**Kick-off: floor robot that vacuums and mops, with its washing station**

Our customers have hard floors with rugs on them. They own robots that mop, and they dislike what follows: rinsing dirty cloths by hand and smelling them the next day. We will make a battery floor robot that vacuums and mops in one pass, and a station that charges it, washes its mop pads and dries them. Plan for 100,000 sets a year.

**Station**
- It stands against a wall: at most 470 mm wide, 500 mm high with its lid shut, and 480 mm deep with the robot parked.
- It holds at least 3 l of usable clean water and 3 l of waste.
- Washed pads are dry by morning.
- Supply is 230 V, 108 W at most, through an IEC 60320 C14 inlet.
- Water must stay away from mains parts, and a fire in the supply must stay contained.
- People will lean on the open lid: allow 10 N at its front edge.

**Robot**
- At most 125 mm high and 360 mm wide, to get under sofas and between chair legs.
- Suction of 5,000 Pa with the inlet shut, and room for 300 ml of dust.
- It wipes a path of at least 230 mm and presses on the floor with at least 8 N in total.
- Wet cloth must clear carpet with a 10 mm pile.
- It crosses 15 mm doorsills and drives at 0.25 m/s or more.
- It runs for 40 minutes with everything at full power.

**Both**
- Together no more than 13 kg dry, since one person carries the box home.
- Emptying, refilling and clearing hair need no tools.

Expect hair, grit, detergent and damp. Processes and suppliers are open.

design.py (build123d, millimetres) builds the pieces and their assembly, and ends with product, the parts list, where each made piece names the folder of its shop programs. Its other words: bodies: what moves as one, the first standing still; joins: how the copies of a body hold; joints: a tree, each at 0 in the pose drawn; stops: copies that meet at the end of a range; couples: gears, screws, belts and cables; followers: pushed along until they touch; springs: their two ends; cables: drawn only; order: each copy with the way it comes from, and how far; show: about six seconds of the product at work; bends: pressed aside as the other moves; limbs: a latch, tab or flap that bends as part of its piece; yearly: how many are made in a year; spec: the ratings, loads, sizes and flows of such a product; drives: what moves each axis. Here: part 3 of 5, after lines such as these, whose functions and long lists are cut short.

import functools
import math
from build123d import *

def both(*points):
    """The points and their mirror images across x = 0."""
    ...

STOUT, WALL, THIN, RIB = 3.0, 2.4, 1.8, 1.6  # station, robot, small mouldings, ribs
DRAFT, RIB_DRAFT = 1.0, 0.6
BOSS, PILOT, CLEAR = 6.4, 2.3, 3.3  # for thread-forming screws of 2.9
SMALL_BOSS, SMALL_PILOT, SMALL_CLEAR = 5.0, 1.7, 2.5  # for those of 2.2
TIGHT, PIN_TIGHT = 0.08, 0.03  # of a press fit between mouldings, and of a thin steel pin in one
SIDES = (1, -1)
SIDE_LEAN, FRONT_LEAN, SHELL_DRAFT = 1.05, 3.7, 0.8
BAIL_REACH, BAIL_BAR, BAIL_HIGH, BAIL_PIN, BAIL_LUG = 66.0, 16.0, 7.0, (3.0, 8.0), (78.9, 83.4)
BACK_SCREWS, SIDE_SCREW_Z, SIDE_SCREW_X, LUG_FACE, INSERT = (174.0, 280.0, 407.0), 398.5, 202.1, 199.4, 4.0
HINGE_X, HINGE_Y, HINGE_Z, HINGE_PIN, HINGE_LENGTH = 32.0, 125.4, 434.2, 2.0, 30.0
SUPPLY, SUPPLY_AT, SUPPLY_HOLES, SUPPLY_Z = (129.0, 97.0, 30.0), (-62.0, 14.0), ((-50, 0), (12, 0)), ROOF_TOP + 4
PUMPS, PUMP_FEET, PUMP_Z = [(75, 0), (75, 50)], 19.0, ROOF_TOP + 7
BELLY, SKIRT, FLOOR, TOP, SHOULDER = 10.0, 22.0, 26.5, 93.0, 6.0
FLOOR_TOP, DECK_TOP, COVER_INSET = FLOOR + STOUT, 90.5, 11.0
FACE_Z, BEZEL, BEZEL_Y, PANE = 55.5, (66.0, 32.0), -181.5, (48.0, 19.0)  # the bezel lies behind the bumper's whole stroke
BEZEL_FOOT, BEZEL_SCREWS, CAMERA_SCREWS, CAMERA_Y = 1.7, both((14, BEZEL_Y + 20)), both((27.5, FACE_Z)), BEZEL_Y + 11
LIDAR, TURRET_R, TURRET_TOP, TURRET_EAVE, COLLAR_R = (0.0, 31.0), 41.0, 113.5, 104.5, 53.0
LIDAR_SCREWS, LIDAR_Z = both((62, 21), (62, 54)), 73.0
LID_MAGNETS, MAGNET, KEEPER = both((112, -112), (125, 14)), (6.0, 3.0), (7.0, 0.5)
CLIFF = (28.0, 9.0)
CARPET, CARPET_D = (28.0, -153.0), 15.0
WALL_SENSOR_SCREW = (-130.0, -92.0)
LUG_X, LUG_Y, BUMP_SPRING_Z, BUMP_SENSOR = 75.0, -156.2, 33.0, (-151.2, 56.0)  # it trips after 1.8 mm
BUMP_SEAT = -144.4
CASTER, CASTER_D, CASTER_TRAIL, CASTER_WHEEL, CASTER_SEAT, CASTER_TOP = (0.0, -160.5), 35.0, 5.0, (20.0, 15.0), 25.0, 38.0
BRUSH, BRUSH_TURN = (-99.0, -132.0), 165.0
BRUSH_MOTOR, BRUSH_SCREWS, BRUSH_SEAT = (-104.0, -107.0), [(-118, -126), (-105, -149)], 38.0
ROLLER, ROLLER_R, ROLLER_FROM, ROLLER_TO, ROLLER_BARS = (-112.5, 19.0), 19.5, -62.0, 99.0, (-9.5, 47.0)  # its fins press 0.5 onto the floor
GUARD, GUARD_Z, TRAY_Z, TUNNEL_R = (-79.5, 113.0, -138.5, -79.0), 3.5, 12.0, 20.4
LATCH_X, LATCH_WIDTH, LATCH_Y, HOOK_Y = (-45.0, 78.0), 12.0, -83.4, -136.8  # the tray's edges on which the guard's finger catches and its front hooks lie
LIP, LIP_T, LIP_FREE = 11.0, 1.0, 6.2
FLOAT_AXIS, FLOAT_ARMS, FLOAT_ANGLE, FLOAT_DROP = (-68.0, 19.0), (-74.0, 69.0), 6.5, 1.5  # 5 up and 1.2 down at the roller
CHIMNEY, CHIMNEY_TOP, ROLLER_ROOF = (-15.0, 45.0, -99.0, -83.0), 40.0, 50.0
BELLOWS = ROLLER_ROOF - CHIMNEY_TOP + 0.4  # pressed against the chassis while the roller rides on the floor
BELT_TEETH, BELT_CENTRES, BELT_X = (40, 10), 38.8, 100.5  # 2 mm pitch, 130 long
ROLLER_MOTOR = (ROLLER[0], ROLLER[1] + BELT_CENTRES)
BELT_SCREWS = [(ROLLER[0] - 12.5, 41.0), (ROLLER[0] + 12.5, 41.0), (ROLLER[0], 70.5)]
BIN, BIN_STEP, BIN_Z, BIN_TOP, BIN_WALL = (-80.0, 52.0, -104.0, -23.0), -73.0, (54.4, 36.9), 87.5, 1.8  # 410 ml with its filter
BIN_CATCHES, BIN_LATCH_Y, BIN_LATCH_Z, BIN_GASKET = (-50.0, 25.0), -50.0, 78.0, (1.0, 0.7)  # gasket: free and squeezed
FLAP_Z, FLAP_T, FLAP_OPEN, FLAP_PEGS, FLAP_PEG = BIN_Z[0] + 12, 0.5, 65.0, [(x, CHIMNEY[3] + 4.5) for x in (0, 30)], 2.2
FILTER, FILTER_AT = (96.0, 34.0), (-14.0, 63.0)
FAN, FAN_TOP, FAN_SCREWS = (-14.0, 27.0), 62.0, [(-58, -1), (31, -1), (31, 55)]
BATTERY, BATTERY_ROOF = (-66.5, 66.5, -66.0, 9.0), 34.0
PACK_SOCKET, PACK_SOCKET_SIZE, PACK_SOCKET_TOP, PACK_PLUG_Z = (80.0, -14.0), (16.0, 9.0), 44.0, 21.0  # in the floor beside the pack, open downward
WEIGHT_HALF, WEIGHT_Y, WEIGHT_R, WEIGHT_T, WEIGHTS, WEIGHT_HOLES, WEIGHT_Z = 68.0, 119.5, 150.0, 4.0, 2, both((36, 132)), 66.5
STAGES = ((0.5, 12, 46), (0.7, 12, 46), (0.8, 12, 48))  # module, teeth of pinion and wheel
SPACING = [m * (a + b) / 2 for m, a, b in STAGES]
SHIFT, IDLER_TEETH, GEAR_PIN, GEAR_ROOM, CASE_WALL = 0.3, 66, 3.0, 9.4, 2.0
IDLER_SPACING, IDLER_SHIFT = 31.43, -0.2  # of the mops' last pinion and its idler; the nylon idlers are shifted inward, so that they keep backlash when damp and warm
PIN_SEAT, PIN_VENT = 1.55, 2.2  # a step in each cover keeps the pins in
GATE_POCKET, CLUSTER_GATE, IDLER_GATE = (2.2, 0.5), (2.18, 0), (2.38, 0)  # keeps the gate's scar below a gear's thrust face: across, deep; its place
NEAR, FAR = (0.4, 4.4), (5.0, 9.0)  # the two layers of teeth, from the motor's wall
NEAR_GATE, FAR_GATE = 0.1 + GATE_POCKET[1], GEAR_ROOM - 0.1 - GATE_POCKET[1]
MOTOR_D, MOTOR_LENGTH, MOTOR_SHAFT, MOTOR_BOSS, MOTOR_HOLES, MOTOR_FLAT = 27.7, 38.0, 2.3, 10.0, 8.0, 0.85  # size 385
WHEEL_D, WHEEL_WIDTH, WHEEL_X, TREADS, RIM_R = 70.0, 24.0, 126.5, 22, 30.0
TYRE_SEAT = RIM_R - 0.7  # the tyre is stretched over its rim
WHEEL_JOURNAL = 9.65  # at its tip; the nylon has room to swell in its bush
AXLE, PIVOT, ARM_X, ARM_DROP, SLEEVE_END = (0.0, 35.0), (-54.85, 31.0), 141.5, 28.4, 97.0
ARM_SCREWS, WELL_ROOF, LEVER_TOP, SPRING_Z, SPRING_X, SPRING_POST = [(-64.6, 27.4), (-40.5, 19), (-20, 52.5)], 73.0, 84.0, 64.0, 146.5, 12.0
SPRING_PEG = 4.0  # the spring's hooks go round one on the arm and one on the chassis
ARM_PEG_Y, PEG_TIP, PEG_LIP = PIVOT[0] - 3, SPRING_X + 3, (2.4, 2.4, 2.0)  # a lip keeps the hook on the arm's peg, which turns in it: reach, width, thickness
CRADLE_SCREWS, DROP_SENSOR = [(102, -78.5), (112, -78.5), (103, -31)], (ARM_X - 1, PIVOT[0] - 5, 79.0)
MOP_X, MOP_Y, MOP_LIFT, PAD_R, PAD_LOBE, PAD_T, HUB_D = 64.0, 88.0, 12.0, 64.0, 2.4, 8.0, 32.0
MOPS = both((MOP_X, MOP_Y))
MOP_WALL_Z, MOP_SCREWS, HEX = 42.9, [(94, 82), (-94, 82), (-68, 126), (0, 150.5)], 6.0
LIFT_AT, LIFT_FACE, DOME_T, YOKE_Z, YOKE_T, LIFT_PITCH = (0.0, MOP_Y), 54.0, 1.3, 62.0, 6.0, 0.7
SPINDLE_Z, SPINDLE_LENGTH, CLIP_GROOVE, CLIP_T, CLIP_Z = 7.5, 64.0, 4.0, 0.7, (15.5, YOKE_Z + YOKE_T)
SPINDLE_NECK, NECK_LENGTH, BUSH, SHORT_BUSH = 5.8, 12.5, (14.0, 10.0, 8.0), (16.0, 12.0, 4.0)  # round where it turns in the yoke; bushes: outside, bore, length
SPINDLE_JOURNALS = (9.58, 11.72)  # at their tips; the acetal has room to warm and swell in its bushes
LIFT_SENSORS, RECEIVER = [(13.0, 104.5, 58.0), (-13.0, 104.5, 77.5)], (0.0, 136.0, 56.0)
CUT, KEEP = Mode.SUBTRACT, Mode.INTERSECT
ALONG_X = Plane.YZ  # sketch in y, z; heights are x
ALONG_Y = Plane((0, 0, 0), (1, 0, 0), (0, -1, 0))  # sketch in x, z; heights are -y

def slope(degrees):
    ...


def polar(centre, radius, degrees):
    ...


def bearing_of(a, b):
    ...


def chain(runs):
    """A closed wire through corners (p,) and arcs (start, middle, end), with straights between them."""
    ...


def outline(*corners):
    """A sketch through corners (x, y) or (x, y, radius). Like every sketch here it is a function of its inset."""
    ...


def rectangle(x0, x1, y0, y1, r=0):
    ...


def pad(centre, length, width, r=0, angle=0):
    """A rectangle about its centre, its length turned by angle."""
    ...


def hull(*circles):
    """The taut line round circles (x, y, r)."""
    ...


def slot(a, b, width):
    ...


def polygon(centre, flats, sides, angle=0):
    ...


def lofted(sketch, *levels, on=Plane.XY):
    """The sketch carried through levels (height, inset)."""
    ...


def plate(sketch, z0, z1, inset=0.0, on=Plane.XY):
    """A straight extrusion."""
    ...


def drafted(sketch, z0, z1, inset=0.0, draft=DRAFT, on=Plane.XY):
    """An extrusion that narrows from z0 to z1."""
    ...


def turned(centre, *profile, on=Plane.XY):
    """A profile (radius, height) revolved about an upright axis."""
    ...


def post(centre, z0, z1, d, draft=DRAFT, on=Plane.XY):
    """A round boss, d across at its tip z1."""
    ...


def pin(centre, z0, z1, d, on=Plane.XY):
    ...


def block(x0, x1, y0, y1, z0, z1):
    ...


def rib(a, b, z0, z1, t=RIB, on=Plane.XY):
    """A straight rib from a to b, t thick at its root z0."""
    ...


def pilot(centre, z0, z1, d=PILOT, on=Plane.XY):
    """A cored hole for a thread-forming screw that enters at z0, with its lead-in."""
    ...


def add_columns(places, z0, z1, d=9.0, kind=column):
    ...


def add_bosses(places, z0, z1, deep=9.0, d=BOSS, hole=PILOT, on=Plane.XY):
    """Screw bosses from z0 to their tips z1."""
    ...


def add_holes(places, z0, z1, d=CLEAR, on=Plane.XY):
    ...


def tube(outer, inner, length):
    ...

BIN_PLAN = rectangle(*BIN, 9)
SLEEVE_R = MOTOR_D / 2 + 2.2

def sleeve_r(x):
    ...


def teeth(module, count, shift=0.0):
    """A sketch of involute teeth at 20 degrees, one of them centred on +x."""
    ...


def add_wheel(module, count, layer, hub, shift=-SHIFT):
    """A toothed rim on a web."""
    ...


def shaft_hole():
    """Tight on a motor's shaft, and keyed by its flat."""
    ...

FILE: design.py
def make_cluster(stage, wheel_layer, pinion_layer, pocket):
    with BuildPart() as gear:
        add_wheel(STAGES[stage][0], STAGES[stage][2], wheel_layer, STAGES[stage + 1][0] * 7.5)
        add(plate(teeth(*STAGES[stage + 1][:2], SHIFT), *pinion_layer))
        add(pin((0, 0), 0.1, GEAR_ROOM - 0.1, 5.6))
        add_holes([CLUSTER_GATE], *pocket, GATE_POCKET[0])
        add_holes([(0, 0)], 0, GEAR_ROOM, GEAR_PIN + 0.1)
    return gear.part


def make_first_gear():
    return make_cluster(0, NEAR, (NEAR[1], FAR[1]), (FAR_GATE, GEAR_ROOM))


def make_second_gear():
    return make_cluster(1, FAR, (NEAR[0], FAR[0]), (0, NEAR_GATE))


def make_wheel_gear():
    with BuildPart() as gear:
        add_wheel(STAGES[2][0], STAGES[2][2], NEAR, 6)
        add([pin((0, 0), 0.1, 1, 12), post((0, 0), 1, -10.2, WHEEL_JOURNAL, RIB_DRAFT), drafted(polygon((0, 0), 7.63, 6), -10, -16.4, 0, RIB_DRAFT), post((0, 0), NEAR[1] - 1, GEAR_ROOM - 0.1, 9), pin((0, 0), 9, GEAR_ROOM + 1.9, 7.8)])
        add(turned((0, 0), (0, 12), (2.5, 12), (2.3, -7), (0, -7)), mode=CUT)
        add(pilot((0, 0), -16.4, -6), mode=CUT)
    return gear.part


def make_idler_gear():
    with BuildPart() as gear:
        add_wheel(STAGES[2][0], IDLER_TEETH, NEAR, 3.6, IDLER_SHIFT)
        add([pin((0, 0), 0.1, 1, 6.4), post((0, 0), 1, GEAR_ROOM - 0.1, 6.4)])
        add_holes([IDLER_GATE], FAR_GATE, GEAR_ROOM, GATE_POCKET[0])
        add_holes([(0, 0)], 0, GEAR_ROOM, GEAR_PIN + 0.1)
    return gear.part


def make_spindle_gear():
    """It runs in a bronze bush at each end, and guides the spindle in its long hexagon."""
    top, foot = -13, GEAR_ROOM + SHORT_BUSH[2] + 0.4
    with BuildPart() as gear:
        add_wheel(STAGES[2][0], STAGES[2][2], NEAR, 7.6, 0)
        add([post((0, 0), 1, top, SPINDLE_JOURNALS[0], RIB_DRAFT), pin((0, 0), 0.1, 1, 14), post((0, 0), 1, GEAR_ROOM - 0.1, 14.6), post((0, 0), 9, foot, SPINDLE_JOURNALS[1], RIB_DRAFT)])
        add(drafted(polygon((0, 0), HEX + 0.06, 6), 1.5, top - 1, 0, -0.55), mode=CUT)  # closest at the end toward the pad
        add(post((0, 0), foot + 1, 1.4, 9.2, RIB_DRAFT), mode=CUT)  # seat of the spring
    return gear.part


def third_corner(a, b, from_a, from_b, way):
    span = math.dist(a, b)
    return polar(a, from_a, bearing_of(a, b) + way * math.degrees(math.acos((from_a**2 + span**2 - from_b**2) / (2 * from_a * span))))


def motor_holes(motor, first):
    return [polar(motor, MOTOR_HOLES, bearing_of(motor, first) + s * 90) for s in SIDES]


# ---------------------------------------------------------------- wheel modules, drawn for the left side
WHEEL_FIRST = polar(PIVOT, SPACING[0], 32)
WHEEL_SECOND = third_corner(WHEEL_FIRST, AXLE, SPACING[1], SPACING[2], -1)
ARM = hull((*PIVOT, SLEEVE_R + 0.3), (*WHEEL_FIRST, 15), (*WHEEL_SECOND, 19.6), (*AXLE, 22.7))


def make_left_gear_case():
    inner, outer = ARM_X - CASE_WALL, ARM_X + GEAR_ROOM
    y, z = PIVOT
    lever = outline((y - 8, z + 12), (y + 9, z + 12), (y + 4, SPRING_Z), (y + 2.6, LEVER_TOP, 2), (y - 4, LEVER_TOP, 2), (y - 4, SPRING_Z))  # takes the spring, and ends as a flag
    with BuildPart() as case:
        add(drafted(ARM, outer, inner, on=ALONG_X))
        add([plate(lever, inner, ARM_X, on=ALONG_X), plate(lever, inner, outer, on=ALONG_X) & plate(ARM, inner, outer, -0.3, ALONG_X)])
        add([pin((ARM_PEG_Y, SPRING_Z), inner, PEG_TIP, SPRING_PEG, ALONG_X), plate(slot((ARM_PEG_Y, SPRING_Z), (ARM_PEG_Y - PEG_LIP[0], SPRING_Z), PEG_LIP[1]), PEG_TIP - PEG_LIP[2], PEG_TIP, on=ALONG_X)])
        add([post(PIVOT, inner, SLEEVE_END, 2 * sleeve_r(SLEEVE_END), RIB_DRAFT, ALONG_X), post(AXLE, inner + 1, ARM_X - 10, 17.6, on=ALONG_X)])
        add([drafted(ARM, outer, ARM_X, THIN, on=ALONG_X), post(PIVOT, SLEEVE_END - 1, inner, MOTOR_D + 0.1, 0.5, ALONG_X)], mode=CUT)
        add_bosses(ARM_SCREWS, ARM_X - 1, outer, 8, SMALL_BOSS, SMALL_PILOT, ALONG_X)
        add([pin(PIVOT, 130, 145, MOTOR_BOSS + 0.1, ALONG_X), pin(AXLE, 125, ARM_X - 2, 14 - TIGHT, ALONG_X), pin(AXLE, 125, 145, 10.4, ALONG_X)], mode=CUT)
        add_holes(motor_holes(PIVOT, WHEEL_FIRST), 130, 145, 2.8, ALONG_X)
        add_holes([WHEEL_FIRST, WHEEL_SECOND], ARM_X - 1.1, 145, GEAR_PIN + 0.05, ALONG_X)
    return case.part


def make_left_gear_cover():
    inner = ARM_X + GEAR_ROOM
    with BuildPart() as cover:
        add(lofted(ARM, (inner, 0), (inner + 1.2, 0.05), (inner + CASE_WALL, 0.9), on=ALONG_X))
        add_holes([WHEEL_FIRST, WHEEL_SECOND], 145, inner + PIN_SEAT, GEAR_PIN + 0.05, ALONG_X)
        add_holes([WHEEL_FIRST, WHEEL_SECOND], 145, 160, PIN_VENT, ALONG_X)
        add_holes([AXLE], 145, 160, 8, ALONG_X)
        add_holes(ARM_SCREWS, 145, 160, SMALL_CLEAR, ALONG_X)
        add_holes(ARM_SCREWS, inner + 1, 160, 4.6, ALONG_X)
    return cover.part


def make_left_cradle():
    y = PIVOT[0]
    shell = lambda inset, x0, x1: turned(PIVOT, (0, x0), (sleeve_r(x0) + inset, x0), (sleeve_r(x1) + inset, x1), (0, x1), on=ALONG_X)
    with BuildPart() as cradle:
        add(shell(2.1, 97, 133))
        add([plate(rectangle(97, 116.5, y - 28.5, y, 3), FLOOR - WALL, FLOOR), plate(rectangle(97, 109, y, y + 28.5, 3), FLOOR - WALL, FLOOR)])
        add([shell(0.15, 95, 135), block(90, 140, -90, -20, FLOOR, 60)], mode=CUT)
        add_holes(CRADLE_SCREWS, 20, 30)
    return cradle.part


def make_right_gear_case():
    return mirrored(make_left_gear_case())


def make_right_gear_cover():
    return mirrored(make_left_gear_cover())


def make_right_cradle():
    return mirrored(make_left_cradle())


def mirrored(part):
    with BuildPart() as other:
        add(part)
        mirror(about=Plane.YZ, mode=Mode.REPLACE)
    return other.part


def make_wheel_hub():
    """Its z runs outboard along the axle."""
    half = WHEEL_WIDTH / 2 - 0.5
    lean = 2 * half * slope(RIB_DRAFT)
    with BuildPart() as hub:
        add(turned((0, 0), (0, -3.6), (5.9, -3.6), (6, 2.2), (11.8, 2.2), (12, half - 2), (RIM_R - 2, half - 2), (RIM_R - 1.7, -half), (RIM_R - lean, -half), (RIM_R, half), (RIM_R - 3, half),
                   (RIM_R - 3.5, half - 0.4), (10.1, half), (9.9, 4.4), (0, 4.4)))
        add([rib(polar((0, 0), 11, a), polar((0, 0), RIM_R - 1.2, a), half - 1, 2.6, 1.5) for a in range(0, 360, 60)])
        add(drafted(polygon((0, 0), 7.55, 6), -1.4, 5, 0, -RIB_DRAFT), mode=CUT)
        add_holes([(0, 0)], -5, 0)
    return hub.part


def make_tyre():
    half, r = WHEEL_WIDTH / 2 - 0.5, WHEEL_D / 2
    lean = 2 * half * slope(RIB_DRAFT)
    with BuildPart() as tyre:
        add(turned((0, 0), (TYRE_SEAT - lean, -half), (r - 1.6, -half), (r - 0.3, -half + 2), (r, 0), (r - 0.3, half - 2), (r - 1.6, half), (TYRE_SEAT, half)))
        for s in SIDES:  # two rows of blocks, half a pitch apart
            turns = [360 * (k + (s + 1) / 4) / TREADS + 4 for k in range(TREADS)]
            add([drafted(pad(polar((0, 0), r, a), 3.4, 3.2, 0, a), s * (half + 0.1), s * 0.6) for a in turns], mode=CUT)
            add([drafted(pad(polar((0, 0), r - 3.1, a + 180 / TREADS), 1.3, 5.6, 0, a + 180 / TREADS), s * (half + 0.1), s * (half - 2.5)) for a in turns], mode=CUT)
    return tyre.part


def coil(outer, wire, length):
    with BuildPart() as spring:
        add(tube(outer, outer - 2 * wire, length))
    return spring.part


WHEEL_SPRING = dict(wire=0.8, outer=8.0, active_coils=24, free_length=46.0, fitted_length=round(SPRING_POST - ARM_PEG_Y + SPRING_PEG, 2), ends="hooks")  # inside its hooks; 13 N: with the arm's weight 8.4 at the tyre, and 4 at full drop
MOP_SPRING = dict(wire=0.7, outer=8.8, active_coils=9, free_length=36.5, fitted_length=round(MOP_WALL_Z - 1.4 - CLIP_Z[0] - CLIP_T, 2), ends="closed")  # 5 N on each pad
BUMPER_SPRING = dict(wire=0.4, outer=6.4, active_coils=7, free_length=18.0, fitted_length=round(BUMP_SEAT - LUG_Y, 2), ends="closed")  # 1.3 N each when tripped


def make_wheel_spring():
    return coil(WHEEL_SPRING["outer"], WHEEL_SPRING["wire"], WHEEL_SPRING["fitted_length"])


def make_mop_spring():
    return coil(MOP_SPRING["outer"], MOP_SPRING["wire"], MOP_SPRING["fitted_length"])


def make_bumper_spring():
    return coil(BUMPER_SPRING["outer"], BUMPER_SPRING["wire"], BUMPER_SPRING["fitted_length"])


# ---------------------------------------------------------------- caster and side brush
def make_caster_fork():
    r, (d, width) = CASTER_D / 2, CASTER_WHEEL
    pocket = pad((0, CASTER_TRAIL), width + 1, d + 1.6, 5)
    with BuildPart() as fork:
        add(turned((0, 0), (0, 7), (r - 2.4, 7), (r - 0.2, 11.5), (r, 22), (0, 22)))
        hollow = turned((0, 0), (0, 9), (r - 3.7, 9), (r - 2, 12.2), (r - 1.8, 24), (0, 24))
        add(hollow.cut(drafted(pocket, 5, 22.2, -THIN), plate(slot((CASTER_TRAIL, d / 2), (CASTER_TRAIL, 0), 6), -20, 20, on=ALONG_X)), mode=CUT)
        add([post((0, 0), 21.5, CASTER_SEAT - 0.1, 9), post((0, 0), 24, CASTER_TOP + 0.3, 5.7, SHELL_DRAFT)])
        add([drafted(pocket, 5, d + 0.6), pilot((0, 0), CASTER_TOP + 0.3, d + 3)], mode=CUT)
        add_holes([(CASTER_TRAIL, d / 2)], -20, 20, 3 - TIGHT, ALONG_X)
    return fork.part


def make_caster_wheel():
    r, half = CASTER_WHEEL[0] / 2, CASTER_WHEEL[1] / 2
    rim = [((r - 2.6, 0, -half), (r, 0, 0), (r - 2.6, 0, half))]
    ends = lambda s: [((r - 3.8, 0, s * half),), ((r - 4.0, 0, s * 1.2),), ((3.4, 0, s * 1.2),), ((3.2, 0, s * half),), ((1.6, 0, s * half),)]
    with BuildPart() as wheel:
        add(Solid.revolve(Face(chain(rim + ends(1) + ends(-1)[::-1])), 360, Axis.Z))
    return wheel.part


BRUSH_ARM, BRUSH_SKEW, BRUSH_Z, BRUSH_END = 19.0, 42.0, 5.8, 8.4  # the last is the tip of the motor's shaft


def make_brush_hub():
    """A magnet under the shaft's tip holds it, and a hand pulls it off."""
    with BuildPart() as hub:
        add(turned((0, 0), (0, BRUSH_END), (MAGNET[0] / 2 + 0.03, BRUSH_END), (3.2, 4.6), (10, 4.6), (13, 7), (13, 9.4), (11.4, 9.4), (11.2, 7.6), (9.4, 6.6), (4.6, 6.6), (4.4, 14), (0, 14)))
        for a in (0, 120, 240):
            elbow = polar((0, 0), BRUSH_ARM, a)
            add([drafted(slot(polar((0, 0), 12.6, a), elbow, 4.6), BRUSH_Z + 1.6, BRUSH_Z - 1.2), drafted(slot(elbow, polar(elbow, 6, a + BRUSH_SKEW), 5), BRUSH_Z + 1.6, BRUSH_Z - 1.2)])
            add(plate(pad(polar(elbow, 5.5, a + BRUSH_SKEW), 9, 3, 0, a + BRUSH_SKEW), BRUSH_Z - 2, BRUSH_Z + 0.4), mode=CUT)
        add(plate(pad((0, 0), 4.1, 4.1, 0.3), BRUSH_END - 1, 15), mode=CUT)
    return hub.part


# ---------------------------------------------------------------- roller unit
def tunnel(r, bottom=TRAY_Z):
    """A half-round over the roller, with drafted legs."""
    y, z = ROLLER
    lean = (z - bottom) * slope(2)
    return lambda inset=0.0: chain([((y + r + lean, bottom),), (polar(ROLLER, r, 2), (y, z + r), polar(ROLLER, r, 178)), ((y - r - lean, bottom),)])


def barrel(r, x0, x1, bottom=TRAY_Z):
    """The tunnel from x0 to x1, with drafted ends."""
    return plate(tunnel(r, bottom), x0 - 1, x1 + 1, on=ALONG_X) & drafted(rectangle(x0, x1, -150, -70), bottom, 60)


BELT_CASE = hull((ROLLER[0], TRAY_Z, 16.6), (*ROLLER_MOTOR, 16))
IDLE_X = ROLLER_FROM - 3.4


def make_roller_tray():
    y, z = ROLLER
    flue, nose = rectangle(*CHIMNEY, 3), GUARD[2] - 4
    rest = BELLY + WALL + (FLOAT_AXIS[0] - nose) * slope(FLOAT_DROP)
    with BuildPart() as tray:
        add(plate(rectangle(*GUARD, 4), TRAY_Z + 0.6, TRAY_Z + 2.4))
        add([barrel(TUNNEL_R + THIN, ROLLER_FROM - 3.4, BELT_X + 2, TRAY_Z + 0.6), drafted(flue, TRAY_Z + 0.6, CHIMNEY_TOP, -2.3), barrel(6.6, IDLE_X - 6.5, ROLLER_FROM, TRAY_Z + 0.6)])
        add(plate(BELT_CASE, BELT_X, BELT_X + 10.8, on=ALONG_X) - block(90, 120, -150, -70, -10, TRAY_Z + 0.6))
        add([barrel(TUNNEL_R, ROLLER_FROM - 1, BELT_X - 0.2, 8), drafted(flue, 8, CHIMNEY_TOP + 1, -0.6), barrel(4.5, IDLE_X - 4.35, ROLLER_FROM, 8)], mode=CUT)
        add(drafted(BELT_CASE, BELT_X + 13, BELT_X + 2, THIN, on=ALONG_X), mode=CUT)
        add(post(ROLLER, BELT_X, BELT_X + 6.2, 16.4, on=ALONG_X))
        add_bosses(BELT_SCREWS, BELT_X + 1, BELT_X + 10.8, 8, SMALL_BOSS, SMALL_PILOT, ALONG_X)
        add([pin(ROLLER, BELT_X + 1.2, 115, 13 - TIGHT, ALONG_X), pin(ROLLER, 90, 115, 10.5, ALONG_X), pin(ROLLER_MOTOR, 95, 105, MOTOR_BOSS + 0.1, ALONG_X)], mode=CUT)
        add_holes([(y + s * MOTOR_HOLES, ROLLER_MOTOR[1]) for s in SIDES], 95, 105, 2.8, ALONG_X)
        for x, way in zip(FLOAT_ARMS, (-1, 1)):
            root = block(x, x + way * 1.5, FLOAT_AXIS[0] - 2.1, FLOAT_AXIS[0] + 2.1, TRAY_Z, FLOAT_AXIS[1])
            add((rib((x, -90), (x, -60), TRAY_Z, 25, 2.7) + root) & plate(outline((GUARD[3] - 8, TRAY_Z + 1), (GUARD[3], TRAY_Z + 1), (FLOAT_AXIS[0] + 3.2, FLOAT_AXIS[1] - 3.2, 2.6), (FLOAT_AXIS[0] + 3.2, FLOAT_AXIS[1] + 3.2, 3), (GUARD[3] - 4, FLOAT_AXIS[1])), x - 2, x + 2, on=ALONG_X))
            add(pin(FLOAT_AXIS, x, x + way * 6, 4, ALONG_X))
        add([block(x - LATCH_WIDTH / 2 - 0.3, x + LATCH_WIDTH / 2 + 0.3, *ys, 10, 16) for x in LATCH_X for ys in ((HOOK_Y, HOOK_Y + 2.2), (LATCH_Y - 6.6, LATCH_Y))], mode=CUT)
        add(plate(outline((nose, rest), (GUARD[2] + 0.3, rest), (GUARD[2] + 0.35, TRAY_Z + 1), (GUARD[2] + 2, TRAY_Z + 1), (GUARD[2] + 1.9, rest + THIN), (nose, rest + THIN)), 8, 20, on=ALONG_X))  # hangs on the bottom cover when the robot is lifted
        add(rib((14, nose), (14, GUARD[2] + 1), rest + 1, 18, 2.4))  # meets the chassis
    return tray.part


def make_belt_cover():
    with BuildPart() as cover:
        add(plate(BELT_CASE, BELT_X + 10.8, BELT_X + 12.4, on=ALONG_X))
        add(block(90, 120, -150, -70, -10, TRAY_Z + 2.5), mode=CUT)
        add_holes(BELT_SCREWS, 105, 115, SMALL_CLEAR, ALONG_X)
    return cover.part


GUARD_HEEL = ROLLER[0] + 19  # where its underside starts to rise toward the back
GUARD_RAKE = bearing_of((GUARD_HEEL, GUARD_Z), (GUARD[3] - 0.1, BELLY + 0.5))

def make_roller_guard():
    """Two rigid hooks go in at the front, and it swings up onto two hairpin catches, which a finger presses forward with 3 N."""
    x0, x1, y0, y1 = GUARD
    y, top = ROLLER[0], TRAY_Z + 2.45
    at = lambda z, *sides: rectangle(*sides, 3)().moved(Pos(0, 0, z))
    shell = lambda low, high, rim, left: Solid.make_loft([at(*low), at(*[left if k == 1 else a + 0.8 * (b - a) for k, (a, b) in enumerate(zip(low, high))]), at(*high), at(*rim)], ruled=True)  # its end clears the side brush
    hook = outline(*[(HOOK_Y + a, b) for a, b in ((1.5, 8.6), (0.2, 9.4), (0.1, top), (-0.6, top), (-0.6, top + 0.5), (0.3, top + 1.5), (1.35, top + 1.5))])
    hairpin = outline(*[(LATCH_Y + c[0], *c[1:]) for c in ((-6.45, 6), (-4.95, 6.6), (-4.7, 23.5, 0.8), (-2.8, 23.5, 0.8), (-1.95, top), (-1.85, 7.6), (-0.35, 7.6), (-0.2, top), (0.8, top), (0.8, top + 0.5), (-0.8, top + 4), (-1.3, 25, 2.3), (-6.2, 25, 2.3))])
    with BuildPart() as guard:
        add(shell((GUARD_Z, x0 + 15, x1 - 1, y0 + 6.5, GUARD_HEEL), (BELLY + 0.5, x0 + 0.1, x1 - 0.1, y0 + 0.1, y1 - 0.1), (TRAY_Z + 0.6, x0, x1, y0, y1), x0 + 7.5))
        add(shell((GUARD_Z + 1.7, x0 + 15.8, x1 - 2.4, y0 + 7.2, GUARD_HEEL - 0.6), (BELLY + 1.9, x0 + 2, x1 - 1.6, y0 + 1.7, y1 - 2), (TRAY_Z + 1, x0 + 1.8, x1 - 1.5, y0 + 1.6, y1 - 1.8), x0 + 8.4), mode=CUT)
        add(plate(rectangle(ROLLER_FROM - 1, ROLLER_TO + 2, y - 14.6, y + 14.6, 1), 0, 9), mode=CUT)
        add([plate(outline((y - 16, GUARD_Z), (y - 14, GUARD_Z - 1), (y + 13, GUARD_Z - 1), (y + 14.1, GUARD_Z), (y + 16, GUARD_Z), (y + 16, GUARD_Z + 0.8), (y - 16, GUARD_Z + 0.8)), x - 0.8, x + 0.8, on=ALONG_X) for x in ROLLER_BARS])
        add(rib((IDLE_X - 2, y - 4), (IDLE_X - 2, y + 4), GUARD_Z + 3.3, ROLLER[1] - 4.55, 2.2))  # holds the idle bearing up
        for x in LATCH_X:
            half = LATCH_WIDTH / 2
            add([drafted(rectangle(x - half - 0.2, x + half + 0.2, HOOK_Y + 0.4, HOOK_Y - 3.2), 0, TRAY_Z + 1, 0, RIB_DRAFT), drafted(rectangle(x - 9.5, x + 9.5, LATCH_Y - 5.2, y1 + 5), 0, TRAY_Z + 1, 0, RIB_DRAFT)], mode=CUT)
            add([plate(hook, x - half, x + half, on=ALONG_X), plate(hairpin, x - half - 1, x + half + 1, on=ALONG_X) & drafted(rectangle(x - half, x + half, y, y1), 5, 26, 0, RIB_DRAFT)])
    return guard.part


def make_guard_lip():
    """It runs on from the guard's raked underside down to the floor, behind the roller."""
    with BuildPart() as lip:
        add(plate(rectangle(ROLLER_FROM + 1, ROLLER_TO, -LIP_FREE, LIP - LIP_FREE, 0.5), 0, LIP_T))
    return lip.part


ROLLER_TUBE = (ROLLER_FROM + 2, ROLLER_TO - 6, 12.0, 1.0)  # square, so that it keys caps and sleeve: from, to, side, wall
ROLLER_CORE, ROLLER_BODY = pad((0, 0), ROLLER_TUBE[2], ROLLER_TUBE[2], ROLLER_TUBE[3]), 10.0
ROLLER_BORE = pad((0, 0), *[ROLLER_TUBE[2] - 2 * ROLLER_TUBE[3]] * 2)
FIN_TURN, COMB_PITCH, COMB_NOTCH = 12.0, 4.2, (1.6, 2.5)


def make_roller_tube():
    with BuildPart() as core:
        add(plate(ROLLER_CORE, 0, ROLLER_TUBE[1] - ROLLER_TUBE[0]))
        add(plate(ROLLER_BORE, 0, ROLLER_TUBE[1] - ROLLER_TUBE[0]), mode=CUT)
    return core.part


def make_roller_sleeve():
    """Rubber fins in a V whose ends lead, along z; every other one is notched like a comb outside the guard's bars."""
    length, r = ROLLER_TUBE[1] - ROLLER_TUBE[0], ROLLER_BODY - 2
    fin = lambda z, turn: outline((r, -1.4), (ROLLER_R - 0.02, -0.6), (ROLLER_R - 0.02, 0.6), (r, 1.4))().moved(Pos(0, 0, z) * Rot(0, 0, turn))
    with BuildPart() as sleeve:
        add(pin((0, 0), 0, length, 2 * ROLLER_BODY))
        add(plate(ROLLER_CORE, 0, length), mode=CUT)
        fins = [Solid.make_loft([fin(6, a + FIN_TURN), fin(length / 2, a - FIN_TURN), fin(length - 6, a + FIN_TURN)], ruled=True) for a in range(0, 360, 60)]
        notches = [tube(50, 2 * (ROLLER_R - COMB_NOTCH[1]), COMB_NOTCH[0]).moved(Pos(0, 0, (length - COMB_NOTCH[0]) / 2 + s * (35 + k * COMB_PITCH))) for s in SIDES for k in range(8)]
        add(fins[::2] + [f.cut(*notches) for f in fins[1::2]])
        add([tube(50, 29, 4).moved(Pos(0, 0, x - ROLLER_TUBE[0] - 2)) for x in ROLLER_BARS], mode=CUT)
    return sleeve.part


def roller_plug(length):
    return lofted(ROLLER_BORE, (0.5, -TIGHT / 2), (0.8 - length, -TIGHT / 2), (-length, 0.5))


def make_drive_cap():
    """Its socket flares both ways, so that the roller tilts out of the tray without a tool."""
    with BuildPart() as cap:
        add([turned((0, 0), (0, 0), (13, 0), (13, 4), (11.4, 4), (11.2, 2), (5, 2), (4.8, 3.8), (0, 3.8)), roller_plug(6.4)])
        add(lofted(pad((0, 0), 4.36, 4.36, 0.4), (4, -0.2), (3, 0), (1, 0), (-6.5, -1.3)), mode=CUT)
    return cap.part


def make_idle_cap():
    seat = 2 + PIN_TIGHT
    with BuildPart() as cap:
        add([turned((0, 0), (0, 0), (13, 0), (13, 2), (2.8, 2), (2.7, 5.4), (seat, 5.4), (seat, 9), (1.7, 9.4), (0, 9.4)), roller_plug(6.4)])
        add(drafted(ROLLER_BORE, -6.4, 0, 1.6), mode=CUT)
    return cap.part


def pulley_teeth(count):
    """A sketch for a round-tooth belt of 2 mm pitch."""
    r, step = count / math.pi - 0.254, 360 / count
    groove = math.degrees(0.6 / r)
    return lambda inset=0.0: chain([(polar((0, 0), r, k * step - groove), polar((0, 0), r - 0.72, k * step), polar((0, 0), r, k * step + groove)) for k in range(count)])


def make_roller_pulley():
    """Its z runs outboard from the tray's end wall."""
    with BuildPart() as pulley:
        add(plate(pulley_teeth(BELT_TEETH[0]), 3.2, 10.2))
        add(turned((0, 0), (0, 3), (10.2, 3), (10, 8.2), (0, 8.2)), mode=CUT)
        add([pin((0, 0), 6.2, 9, 8), pin((0, 0), 0.2, 7, 6 + TIGHT), drafted(pad((0, 0), 4.28, 4.28, 0.5), 1, -9, 0, RIB_DRAFT)])
        add(post((0, 0), 11, 1, 2.4), mode=CUT)
    return pulley.part


def make_motor_pulley():
    with BuildPart() as pulley:
        add([plate(pulley_teeth(BELT_TEETH[1]), 3.2, 9.7), pin((0, 0), 2.2, 3.2, 9)])
        add(shaft_hole(), mode=CUT)
    return pulley.part


def make_flue_bellows():
    """One thin fold, which lets the roller float."""
    x0, x1, y0, y1 = CHIMNEY
    plan, top = pad((0, 0), x1 - x0, y1 - y0, 3), BELLOWS
    with BuildPart() as bellows:
        add(lofted(plan, (0, -1.8), (1, -1.8), (top / 2, -4.6), (top - 1, -1.8), (top, -1.8)))
        add(lofted(plan, (0, -0.6), (1.2, -0.8), (top / 2, -3.6), (top - 1.2, -0.8), (top, -0.6)), mode=CUT)
    return bellows.part


# ---------------------------------------------------------------- bin and air
def make_bin_seal():
    x0, x1, y0, y1 = CHIMNEY
    with BuildPart() as seal:
        add(plate(pad((0, 0), x1 - x0, y1 - y0, 3), 0, 3, -3))
        add(plate(pad((0, 0), x1 - x0, y1 - y0, 3), 0, 3, 1), mode=CUT)
    return seal.part


def make_dust_bin():
    x0, x1, y0, y1 = BIN
    step = lambda inset: drafted(rectangle(-100, 100, -130, BIN_STEP), BIN_Z[1] - 3, BIN_Z[0] + inset, -inset)
    with BuildPart() as dustbin:
        add(drafted(BIN_PLAN, BIN_TOP, BIN_Z[1], 0.1) - step(0))
        add(drafted(BIN_PLAN, BIN_TOP, BIN_Z[1] + BIN_WALL, BIN_WALL + 0.1) - step(BIN_WALL), mode=CUT)
        add(drafted(rectangle(*CHIMNEY, 3), BIN_Z[0] + 1, FLAP_Z, -0.8))
        add([turned(p, (0, BIN_Z[0] + 1), (1.9, BIN_Z[0] + 1), (1.7, FLAP_Z), (FLAP_PEG / 2, FLAP_Z), (FLAP_PEG / 2, FLAP_Z + 2), (0.6, FLAP_Z + 2.8), (0, FLAP_Z + 2.8)) for p in FLAP_PEGS])
        for x, s in ((x1, 1), (x0, -1)):  # wedges for the lid's latches
            add(plate(outline((x - s, BIN_TOP), (x + s * 0.1, BIN_TOP), (x + s * 0.9, BIN_LATCH_Z), (x - s, BIN_LATCH_Z)), -BIN_LATCH_Y - 4.5, -BIN_LATCH_Y + 4.5, on=ALONG_Y))
        catch = outline((y0 + 0.6, BIN_TOP - 5.5), (y0 - 1.2, BIN_TOP - 1.6), (y0 - 1.2, BIN_TOP - 0.7), (y0 - 0.55, BIN_TOP - 0.05), (y0 + 0.6, BIN_TOP - 0.05))
        add([plate(catch, x - 6, x + 6, on=ALONG_X) for x in BIN_CATCHES])  # the filter's seal pushes them under the deck's edge
        add(drafted(rectangle(*CHIMNEY, 3), BIN_Z[0] - 1, BIN_Z[0] + 13, 1), mode=CUT)
        add(plate(pad(FILTER_AT, *FILTER, 2), -y1 - 1, -y1 + 4, on=ALONG_Y), mode=CUT)
    return dustbin.part


def make_bin_lid():
    """A thumb lifts the latch at either end, and the whole top comes off to empty and wipe the bin."""
    x0, x1, y0, y1 = BIN
    seat = BIN_TOP + BIN_GASKET[1]
    top, y = seat + BIN_WALL, BIN_LATCH_Y
    grips = [pad(((x0 + x1) / 2, (y0 + y1) / 2 + s * 11), 44, 13, 5) for s in SIDES]
    with BuildPart() as lid:
        add(plate(BIN_PLAN, seat, top, 0.1))
        add(drafted(BIN_PLAN, seat, seat - 4, BIN_WALL + 0.3) - drafted(BIN_PLAN, seat, seat - 4, BIN_WALL + 1.9, -DRAFT))
        add([drafted(g, seat + 1, seat - 8, -BIN_WALL) for g in grips])
        add([drafted(g, top, seat - 6.2) for g in grips], mode=CUT)
        for x, s in ((x1, 1), (x0, -1)):
            add([block(x - s, x + s, y - 8.6, y + 8.6, seat, top), drafted(rectangle(x + s * 0.05, x + s * 1.75, y - 9, y + 9), top, BIN_LATCH_Z - 4.5, 0, RIB_DRAFT)])
            add(block(x + s, x + s * 3.4, y - 4.4, y + 4.4, BIN_LATCH_Z - 4.5, BIN_LATCH_Z - 3))
            add(drafted(rectangle(x - s * 0.2, x + s * 5, y - 5, y + 5), top + 1, BIN_LATCH_Z - 0.05, 0, RIB_DRAFT), mode=CUT)
    return lid.part


def make_bin_gasket():
    with BuildPart() as gasket:
        add(plate(BIN_PLAN, 0, BIN_GASKET[0], 0.3))
        add(plate(BIN_PLAN, 0, BIN_GASKET[0], BIN_WALL + 0.2), mode=CUT)
    return gasket.part


def make_bin_flap():
    """Suction lifts it off the inlet; when the fan stops it keeps the dirt in."""
    x0, x1, y0, y1 = CHIMNEY
    with BuildPart() as flap:
        add(plate(rectangle(x0 - 0.4, x1 + 0.4, y0 - 0.4, y1 + 8, 2), 0, FLAP_T))
        add_holes(FLAP_PEGS, 0, FLAP_T, FLAP_PEG - 0.3)
    return flap.part


def make_filter_seal():
    with BuildPart() as seal:
        add(plate(pad((0, 0), *FILTER, 2), 0, 4, -2))
        add(plate(pad((0, 0), *FILTER, 2), 0, 4, 2.5), mode=CUT)
    return seal.part


DUCT_MOUTH, DUCT_TOP = BIN[3] + 3.2, LIDAR_Z - 0.5
DUCT = outline((FAN[0] - 34, DUCT_MOUTH + 4), (FAN[0] + 34, DUCT_MOUTH + 4), (FAN[0] + 34, FAN[1] + 24, 24), (FAN[0] - 34, FAN[1] + 24, 24))


def make_fan_duct():
    funnel = pad(FILTER_AT, *FILTER, 2)
    with BuildPart() as duct:
        add(drafted(DUCT, FAN_TOP, DUCT_TOP))
        add([plate(slot(p, (FAN[0] + (p[0] - FAN[0]) * 0.7, p[1] * 0.75 + 2), 8), FAN_TOP, FAN_TOP + 2) for p in FAN_SCREWS])
        frame = pad((FILTER_AT[0], DUCT_MOUTH), FILTER[0] + 4.6, 12.6)
        add(lofted(frame, (FILTER_AT[1] - FILTER[1] / 2 - 2, 0.3), (FAN_TOP, 0), (FILTER_AT[1] + FILTER[1] / 2 + 2, 0.3)) - block(-80, 80, -40, DUCT_MOUTH, 0, 100))
        add(drafted(funnel, -DUCT_MOUTH + 1, -DUCT_MOUTH - 4.2, 1.2, on=ALONG_Y), mode=CUT)
        add(drafted(DUCT, FAN_TOP - 0.01, DUCT_TOP - THIN, THIN) - block(-80, 80, -30, DUCT_MOUTH + 6, 0, 100), mode=CUT)
        add(block(FAN[0] - 32, FAN[0] + 32, DUCT_MOUTH, DUCT_MOUTH + 6.5, FAN_TOP, DUCT_TOP - THIN), mode=CUT)
        add_holes(FAN_SCREWS, 55, 70)
    return duct.part


# ---------------------------------------------------------------- mop drive
IDLER_R = STAGES[2][0] * IDLER_TEETH / 2
IDLERS = both((IDLER_R, MOP_Y + math.sqrt((IDLER_R + STAGES[2][0] * STAGES[2][2] / 2) ** 2 - (MOP_X - IDLER_R) ** 2)))
MOP_SECOND = polar(IDLERS[0], IDLER_SPACING, 25)
MOP_FIRST = polar(MOP_SECOND, SPACING[1], -20)
MOP_MOTOR = polar(MOP_FIRST, SPACING[0], -25)
MOP_CASE = hull(*[(*p, 23.2) for p in MOPS], (*MOP_MOTOR, 13.2), (*MOP_FIRST, 14.8), (*MOP_SECOND, 19.6), *[(*p, 30) for p in IDLERS])
MOP_PINS = [MOP_FIRST, MOP_SECOND, *IDLERS]
MOP_FLOOR, MOP_TOP = MOP_WALL_Z - GEAR_ROOM, MOP_WALL_Z + CASE_WALL


def mop_ears(z0, z1):
    return [plate(slot(p, polar(p, 9, bearing_of(p, (p[0] * 0.5, 100))), 8.4), z0, z1) for p in MOP_SCREWS]


def make_mop_housing():
    with BuildPart() as housing:
        add([drafted(MOP_CASE, MOP_WALL_Z, MOP_FLOOR - CASE_WALL), *mop_ears(MOP_WALL_Z - CASE_WALL, MOP_WALL_Z)])
        add(drafted(MOP_CASE, MOP_WALL_Z, MOP_FLOOR, THIN), mode=CUT)
        add([post(p, MOP_FLOOR - 1, MOP_FLOOR - SHORT_BUSH[2] - 1.5, SHORT_BUSH[0] + 3.6) for p in MOPS])
        add_holes(MOPS, MOP_FLOOR - SHORT_BUSH[2], 35, SHORT_BUSH[0] - TIGHT)
        add_holes(MOPS, 25, 35, SHORT_BUSH[1] + 0.6)
        add_holes(MOP_PINS, MOP_FLOOR - 1.1, 35, GEAR_PIN + 0.05)
        add_holes(MOP_SCREWS, 38, 45)
        add(plate(pad(LIFT_AT, 13, 11, 2), 30, 35), mode=CUT)
    return housing.part


def make_mop_cover():
    dome = pad(LIFT_AT, 12.6, 10.6, 1)
    with BuildPart() as cover:
        add([plate(MOP_CASE, MOP_WALL_Z, MOP_TOP), *mop_ears(MOP_WALL_Z, MOP_TOP), drafted(dome, MOP_TOP - 1, LIFT_FACE + DOME_T, -2.1)])
        add([post(p, MOP_TOP - 1, MOP_TOP + BUSH[2], BUSH[0] + 3.6) for p in MOPS])
        add_columns(WEIGHT_HOLES, MOP_WALL_Z, WEIGHT_Z, 8)
        add(drafted(dome, MOP_WALL_Z - 1, LIFT_FACE, -0.3), mode=CUT)
        for x, y, z in LIFT_SENSORS:
            add_bosses([(x, y + 10)], MOP_TOP - 1, z, 7, SMALL_BOSS, SMALL_PILOT)
            add(post((x, y + 10), MOP_WALL_Z, z - 8.5, 2.4), mode=CUT)
        add_bosses([RECEIVER[:2]], MOP_TOP - 1, RECEIVER[2], 11, SMALL_BOSS, SMALL_PILOT)
        add_holes(MOPS, MOP_TOP, 55, BUSH[0] - TIGHT)
        add_holes(MOPS, 40, 55, BUSH[1] + 0.4)
        add_holes(MOP_PINS, 40, MOP_WALL_Z + PIN_SEAT, GEAR_PIN + 0.05)
        add_holes(MOP_PINS, 40, MOP_TOP, PIN_VENT)
        add_holes(MOP_SCREWS, 40, 46)
        add_holes(motor_holes(MOP_MOTOR, MOP_FIRST), 40, 46, 2.8)
        add([pin(MOP_MOTOR, 40, 46, MOTOR_BOSS + 0.1), pin(LIFT_AT, 50, 62, 4.6), pin((0, MOP_Y - 14), 40, 46, 8)], mode=CUT)
        add_holes([(s * 4.5, MOP_Y) for s in SIDES], 50, 62, 1.8)
    return cover.part


def make_lift_yoke():
    plan, top = hull(*[(*p, 7) for p in MOPS], (*LIFT_AT, 8)), YOKE_Z + YOKE_T
    with BuildPart() as yoke:
        add(drafted(plan, top, YOKE_Z - 3.5))
        add(drafted(plan, YOKE_Z - 4, top - 2, THIN).cut(*[post(p, top, YOKE_Z, d) for p, d in zip((*MOPS, LIFT_AT), (10.8, 10.8, 13))]), mode=CUT)
        add([rib((x, MOP_Y + 6), (x, y - 1), top, YOKE_Z - 1, 2.4) for x, y, z in LIFT_SENSORS])  # flags
        add_holes(MOPS, 55, 70, SPINDLE_NECK + 0.3)
        add_holes([LIFT_AT], 55, 70, 6)
    return yoke.part


def make_mop_spindle():
    r, shoulder = SPINDLE_NECK / 2, SPINDLE_LENGTH - NECK_LENGTH
    with BuildPart() as spindle:
        add(plate(polygon((0, 0), HEX, 6), 0, SPINDLE_LENGTH))
        add(turned((0, 0), (0, 0), (2.8, 0), (3.6, 0.8), (3.6, shoulder), (r, shoulder), (r, SPINDLE_LENGTH - 0.4), (r - 0.4, SPINDLE_LENGTH), (0, SPINDLE_LENGTH)), mode=KEEP)
        add([tube(9, CLIP_GROOVE, CLIP_T + 0.1).moved(Pos(0, 0, z - SPINDLE_Z - 0.05)) for z in CLIP_Z], mode=CUT)
    return spindle.part


def pad_plan(inset=0.0):
    """Five round corners."""
    return Wire([Edge.make_spline([polar((0, 0), PAD_R - inset + PAD_LOBE * math.cos(math.radians(5 * a)), a) for a in range(0, 360, 9)], periodic=True)])


def make_mop_holder():
    r = HUB_D / 2
    with BuildPart() as holder:
        add(lofted(pad_plan, (PAD_T, 5), (PAD_T + 1, 5.1), (PAD_T + 2, 7)))
        add(turned((0, 0), (0, 2.5), (r - 1.5, 2.5), (r - 0.2, 3.8), (r, PAD_T + 1), (r - 0.2, 19), (0, 19)))
        add(turned((0, 0), (5.5, 4.5), (r - 2.2, 4.5), (r - 1.9, 20), (0, 20), (0, 14.6), (5.3, 14.6)), mode=CUT)
        add([rib(polar((0, 0), r - 1, a), polar((0, 0), 52, a), PAD_T + 1, PAD_T + 4, 1.5) for a in range(0, 360, 72)])
        add_holes([polar((0, 0), 36, a) for a in range(36, 360, 72)], 0, 20, 24)  # drying air reaches the pad's back
        add([drafted(polygon((0, 0), HEX + 0.1, 6), SPINDLE_Z, 16, 0, -RIB_DRAFT), pin((0, 0), SPINDLE_Z - MAGNET[1], 9, MAGNET[0] + 0.05)], mode=CUT)
    return holder.part


def make_mop_pad():
    with BuildPart() as cloth:
        add(plate(pad_plan, 0, PAD_T))
        add_holes([(0, 0)], 0, PAD_T, HUB_D + 2)
    return cloth.part


# ---------------------------------------------------------------- bought parts, to their outside sizes
def pan_screw(d, length, head, high, point):
    with BuildPart() as screw:
        add(turned((0, 0), (0, -length), (d * (0.1 if point > d / 2 else 0.38), -length), (d / 2, point - length), (d / 2, 0), (head / 2, 0), (head / 2, high * 0.5), (head * 0.32, high), (0, high)))
        add([lofted(pad((0, 0), head * 0.52, d * 0.2, 0, a), (high * 0.45, 0), (high + 0.1, 0)) for a in (0, 90)], mode=CUT)
    return screw.part


def make_screw():
    return pan_screw(2.9, 9.5, 5.5, 2.4, 2.3)


def make_long_screw():
    return pan_screw(2.9, 13, 5.5, 2.4, 2.3)


def make_weight_screw():
    return pan_screw(2.9, 16, 5.5, 2.4, 2.3)


def make_small_screw():
    return pan_screw(2.2, 6.5, 4.2, 1.8, 1.75)


def make_motor_screw():
    return pan_screw(2.5, 5, 5.0, 2.1, 0.3)


def make_machine_screw():
    return pan_screw(3, 6, 5.6, 2.4, 0.35)


def make_lift_screw():
    return pan_screw(1.6, 3, 3.2, 1.3, 0.2)


def simple(*solids, less=()):
    with BuildPart() as part:
        add(solids)
        if less:
            add(less, mode=CUT)
    return part.part


def make_gear_pin():
    return simple(pin((0, 0), 0, 12, GEAR_PIN))


def make_hinge_pin():
    return simple(pin((0, 0), -HINGE_LENGTH / 2, HINGE_LENGTH / 2, HINGE_PIN))


def make_caster_pin():
    return simple(pin((0, 0), 0, 24, 3))


def make_bail_pin():
    return simple(pin((0, 0), 0, BAIL_PIN[1], BAIL_PIN[0]))


def make_insert():
    return simple(tube(INSERT, 3, 3).moved(Pos(0, 0, -3)))


def make_washer():
    return simple(tube(9, 3.2, 0.8))


def make_clip():
    return simple(tube(9, CLIP_GROOVE, CLIP_T), less=[plate(outline((0, -1.6), (5, -2.4), (5, 2.4), (0, 1.6)), -1, 2)])


def make_magnet():
    return simple(pin((0, 0), 0, MAGNET[1], MAGNET[0]))


def make_keeper():
    return simple(tube(KEEPER[0], 3.2, KEEPER[1]))


def make_wheel_bush():
    return simple(tube(*BUSH))


def make_spindle_bush():
    return simple(tube(*BUSH))


def make_short_bush():
    return simple(tube(*SHORT_BUSH))


def make_drive_bearing():
    return simple(tube(13, 9.2, 5))


def make_drive_bearing_ring():
    return simple(tube(8.2, 6, 5))


def make_idle_bearing():
    return simple(tube(9, 6.8, 4))


def make_idle_bearing_ring():
    return simple(tube(5.6, 4, 4))


def motor_can(encoder=False):
    r, back = MOTOR_D / 2, -MOTOR_LENGTH
    tail = [(11.5, back), (11.5, back - 7.5), (0, back - 7.5)] if encoder else [(4.5, back), (4.5, back - 3), (0, back - 3)]
    can = turned((0, 0), (0, 2), (MOTOR_BOSS / 2, 2), (MOTOR_BOSS / 2, 0), (r - 0.8, 0), (r, -0.8), (r, back), *tail)
    return simple(can, less=[pin((0, 0), -30, 3, MOTOR_SHAFT + 0.1), *[pin((s * MOTOR_HOLES, 0), -4, 0, 2.5) for s in SIDES]])


def make_wheel_motor():
    return motor_can(True)


def make_brushed_motor():
    return motor_can()


def make_motor_shaft():
    return simple(pin((0, 0), -29.9, 10, MOTOR_SHAFT), less=[block(MOTOR_FLAT, 2, -2, 2, 2.2, 11)])


def make_lift_motor():
    body = pin((0, 0), -24, -9, 12) & block(-6, 6, -5, 5, -30, 0)
    return simple(block(-6, 6, -5, 5, -9, 0), body, pin((0, 0), 0, 0.6, 4.4), less=[pin((0, 0), -6, 1, 3.1), *[pin((s * 4.5, 0), -2.2, 0, 1.6) for s in SIDES]])


def make_lift_motor_screw():
    return simple(pin((0, 0), -5.9, 1, 3), pin((0, 0), 1, 25, 4))


def make_lift_nut():
    return simple(tube(6.02, 4, 6), tube(9, 4, 0.8).moved(Pos(0, 0, -0.8)))


def make_brush_motor():
    case = hull((*BRUSH, 11.5), (*BRUSH_MOTOR, 14))
    ears = [plate(slot(p, BRUSH, 8), BRUSH_SEAT, BRUSH_SEAT + 2) for p in BRUSH_SCREWS]
    return simple(plate(case, FLOOR_TOP + 0.3, 41), *ears, pin(BRUSH, 15, 30, 17.5), pin(BRUSH_MOTOR, 41, 64, 24.4), less=[pin(BRUSH, 14, 34, 6.1), *[pin(p, 30, 45, CLEAR) for p in BRUSH_SCREWS]])


def make_brush_motor_shaft():
    return simple(pin((0, 0), 14.05, 33.9, 6), plate(pad((0, 0), 4, 4, 0.4), BRUSH_END, 15))


def make_bristles():
    on = lambda s, z, wide, thick: pad((0, z), wide, thick)().moved(ALONG_X.offset(s).location)
    root = BRUSH_Z - 0.4
    return simple(Solid.make_loft([on(1, root, 3, 1.6), on(8.6, root, 3, 1.6), on(17, 2.2, 4.2, 1.1), on(40, 0.4, 8.5, 0.8), on(70, 0.2, 16, 0.7)], ruled=True))


def make_belt():
    wheels = hull((0, 0, BELT_TEETH[0] / math.pi - 0.254), (0, BELT_CENTRES, BELT_TEETH[1] / math.pi - 0.254))
    return simple(plate(wheels, 0, 6, -0.65), less=[plate(wheels, 0, 6, -0.01)])


def make_lidar():
    arms = [plate(slot(p, LIDAR, 10), LIDAR_Z, LIDAR_Z + 2.4) for p in LIDAR_SCREWS]
    return simple(pin(LIDAR, LIDAR_Z, 83, 68), *arms, plate(slot(LIDAR, (45, 30), 22), LIDAR_Z, 80), pin((45, 30), 58, 74, 20), less=[pin(LIDAR, 77, 84, 25.1), *[pin(p, 70, 80, CLEAR) for p in LIDAR_SCREWS]])


def make_lidar_head():
    eyes = [pin((x, 98.5), 20, 35, 8.5, ALONG_Y) for x in (-16, 16)]
    return simple(pin((0, 0), 77.1, 84, 25), post((0, 0), 83.5, 107.5, 60), less=eyes)


FAN_CASE = hull((FAN[0] + 2, FAN[1] - 1, 33), (FAN[0] - 3, FAN[1], 33), (FAN[0] - 33, FAN[1] + 6, 4), (FAN[0] - 33, FAN[1] + 27, 4))


def make_fan():
    top = [plate(rectangle(FAN[0] - 37, FAN[0] + 37, DUCT_MOUTH + 6.4, 60, 4), FAN_TOP - 2, FAN_TOP), *[plate(slot(p, FAN, 8), FAN_TOP - 2, FAN_TOP) for p in FAN_SCREWS]]
    volute = plate(FAN_CASE, 46, FAN_TOP - 2, 1.6) - pin(FAN, 40, 47.5, 26)
    outlet = block(FAN[0] - 40, FAN[0] - 25, FAN[1] + 7, FAN[1] + 26, 46, FAN_TOP - 2)
    return simple(plate(FAN_CASE, 44, FAN_TOP - 1), pin(FAN, 37, 45, 40), *top, less=[volute, outlet, pin(FAN, 55, 65, 30), pin(FAN, 39, 50, 4.1), *[pin(p, 55, 65, CLEAR) for p in FAN_SCREWS]])


def make_fan_impeller():
    blades = [plate(slot(polar((0, 0), 14, a), polar((0, 0), 26, a + 38), 1), 49, 58) for a in range(0, 360, 40)]
    return simple(pin((0, 0), 39.1, 49, 4), turned((0, 0), (0, 48), (27, 48), (27, 49.2), (10, 49.2), (3, 54), (0, 54)), *blades, tube(54, 30, 1.2).moved(Pos(0, 0, 58)))


def make_filter():
    """Its flange lies between the bin and the seal; it is pushed out from inside the open bin."""
    pleats = [plate(outline((x - 1.6, 0.81), (x, -8.5), (x + 1.6, 0.81)), 3 - FILTER[1] / 2, FILTER[1] / 2 - 3).moved(Rot(90, 0, 0) * Pos(0, 10, 0)) for x in range(-42, 43, 4)]
    return simple(plate(pad((0, 0), *FILTER, 2), 0, 10, -TIGHT / 2), plate(pad((0, 0), *FILTER, 2), 10, 10.8, -2), less=pleats)


def make_battery():
    x0, x1, y0, y1 = BATTERY
    return simple(plate(rectangle(y0, y1, BELLY + WALL + 0.2, BATTERY_ROOF - 0.2, 9), x0, x1, on=ALONG_X))


def make_camera():
    board, front = -CAMERA_Y, -BEZEL_Y - 1.6
    lenses = [pin((x, FACE_Z), board + 7, front, d, ALONG_Y) for x, d in ((15, 14), (-3, 9))] + [plate(pad((-17, FACE_Z), 8, 11, 1), board + 7, front - 0.2, on=ALONG_Y)]
    pupils = [turned((x, FACE_Z), (0, front - 1), (d / 2, front + 0.1), (0, front + 0.1), on=ALONG_Y) for x, d in ((15, 9), (-3, 5), (-17, 4))]
    return simple(plate(pad((0, FACE_Z), 47, 22, 2), board, board + 8, on=ALONG_Y), plate(pad((0, FACE_Z), 60, 20, 2), board - 1.6, board, on=ALONG_Y), *lenses,
                  less=pupils + [pin(p, board - 5, board + 1, SMALL_CLEAR, ALONG_Y) for p in CAMERA_SCREWS])


def make_eye_sensor():
    return simple(plate(pad((0, FACE_Z), 12, 26, 1.5), -5, 0), less=[pin((0, FACE_Z + s * 6), -2, 1, 6) for s in SIDES])


def make_slot_sensor():
    return simple(block(-5, 7, -5.5, 5.5, 0, 5), block(-13, -5, -3, 3, 0, 1.6), less=[block(0, 8, -2, 2, -1, 6), pin((-10, 0), -1, 3, SMALL_CLEAR)])


def make_infrared_module():
    return simple(block(-9, 9, 4, 11, 0, 9), block(-4, 4, -4, 5, 0, 1.6), *[pin((x, 4.5), -13, -10, 4, ALONG_Y) for x in (-5, 5)], less=[pin((0, 0), -1, 3, CLEAR)])


def clips(half):
    """Barbs that catch under the chassis's floor."""
    return [plate(outline((s * (half - 0.6), FLOOR - 0.05), (s * (half + 0.5), FLOOR - 0.05), (s * (half - 0.6), FLOOR - 4)), -1.5, 1.5, on=ALONG_Y) for s in SIDES]


def make_cliff_sensor():
    return simple(plate(pad((0, 0), *CLIFF, 1), 20, 30.5, 0.1), *clips(CLIFF[0] / 2), plate(pad((0, 0), CLIFF[0] + 2, CLIFF[1] + 2, 1), 30.5, 32), *[lofted(pad((s * 7, 0), 13, CLIFF[1], 1), (20, 0.1), (17.5, 1)) for s in SIDES])


def make_battery_socket():
    plan = pad((0, 0), *PACK_SOCKET_SIZE, 1)
    return simple(plate(plan, 24, PACK_SOCKET_TOP, 0.1), *clips(PACK_SOCKET_SIZE[0] / 2), plate(plan, 30.5, 32, -1), less=[plate(plan, 23, 38, 1.5), block(-2, 2, 0, 6, 33.5, 37)])


def make_battery_plug():
    half = PACK_SOCKET_SIZE[1] / 2 - 1.6
    return simple(plate(pad((0, 0), *PACK_SOCKET_SIZE, 1), PACK_PLUG_Z, 38, 1.6), plate(outline((half - 1, 33.55), (half + 0.6, 33.55), (half - 0.2, 36.5), (half - 1, 36.5)), -1.8, 1.8, on=ALONG_X))


def make_carpet_sensor():
    return simple(turned((0, 0), (0, 12), (4.5, 12), (6.2, 10.4), (CARPET_D / 2 - 0.1, 10.4), (CARPET_D / 2 - 0.1, 32), (CARPET_D / 2 + 1, 32), (CARPET_D / 2 + 1, 33.5), (0, 33.5)), *clips(CARPET_D / 2))

def make_wall_sensor():
    (x, y), z = WALL_SENSOR_SCREW, FACE_Z - BEZEL[1] / 2
    return simple(block(-151, -141, y - 9, y + 9, z, z + 31), block(-142, x + 4, y - 4, y + 4, z, z + 2), less=[pin((x, y), 30, 45, CLEAR), *[block(-152, -149.5, y - 6, y + 6, z + a, z + a + 11) for a in (3, 17)]])


def make_speaker():
    return simple(turned((0, 0), (0, 0), (14, 0), (14, 5), (12.5, 5), (5, 3), (0, 3.6)))


def make_supply():
    length, width, high = SUPPLY
    slots = [block(x - 1.5, x + 1.5, -35, 35, high - 0.8, high + 1) for x in range(-52, 45, 8)]
    return simple(block(-length / 2, length / 2, -width / 2, width / 2, 0, high), less=[block(length / 2 - 13, length, -34, 34, 16, 40), *slots, *[pin(p, 0, 5, 3) for p in SUPPLY_HOLES]])


def pump(head):
    barbs = [pin((y, 16), 31, 42, 6, ALONG_X) for y in (-6, 6)]
    return simple(pin((0, 16), -30, 9, 24.4, ALONG_X), head, *barbs, block(-6, 6, -8, 8, 0, 6), plate(slot((0, -PUMP_FEET), (0, PUMP_FEET), 10), 0, 2),
                  less=[pin((0, s * PUMP_FEET), -1, 3, CLEAR) for s in SIDES])


def make_water_pump():
    return pump(plate(pad((0, 16), 38, 38, 12), 8, 32, on=ALONG_X))


def make_air_pump():
    return pump(pin((0, 16), 4, 32, 27, ALONG_X))
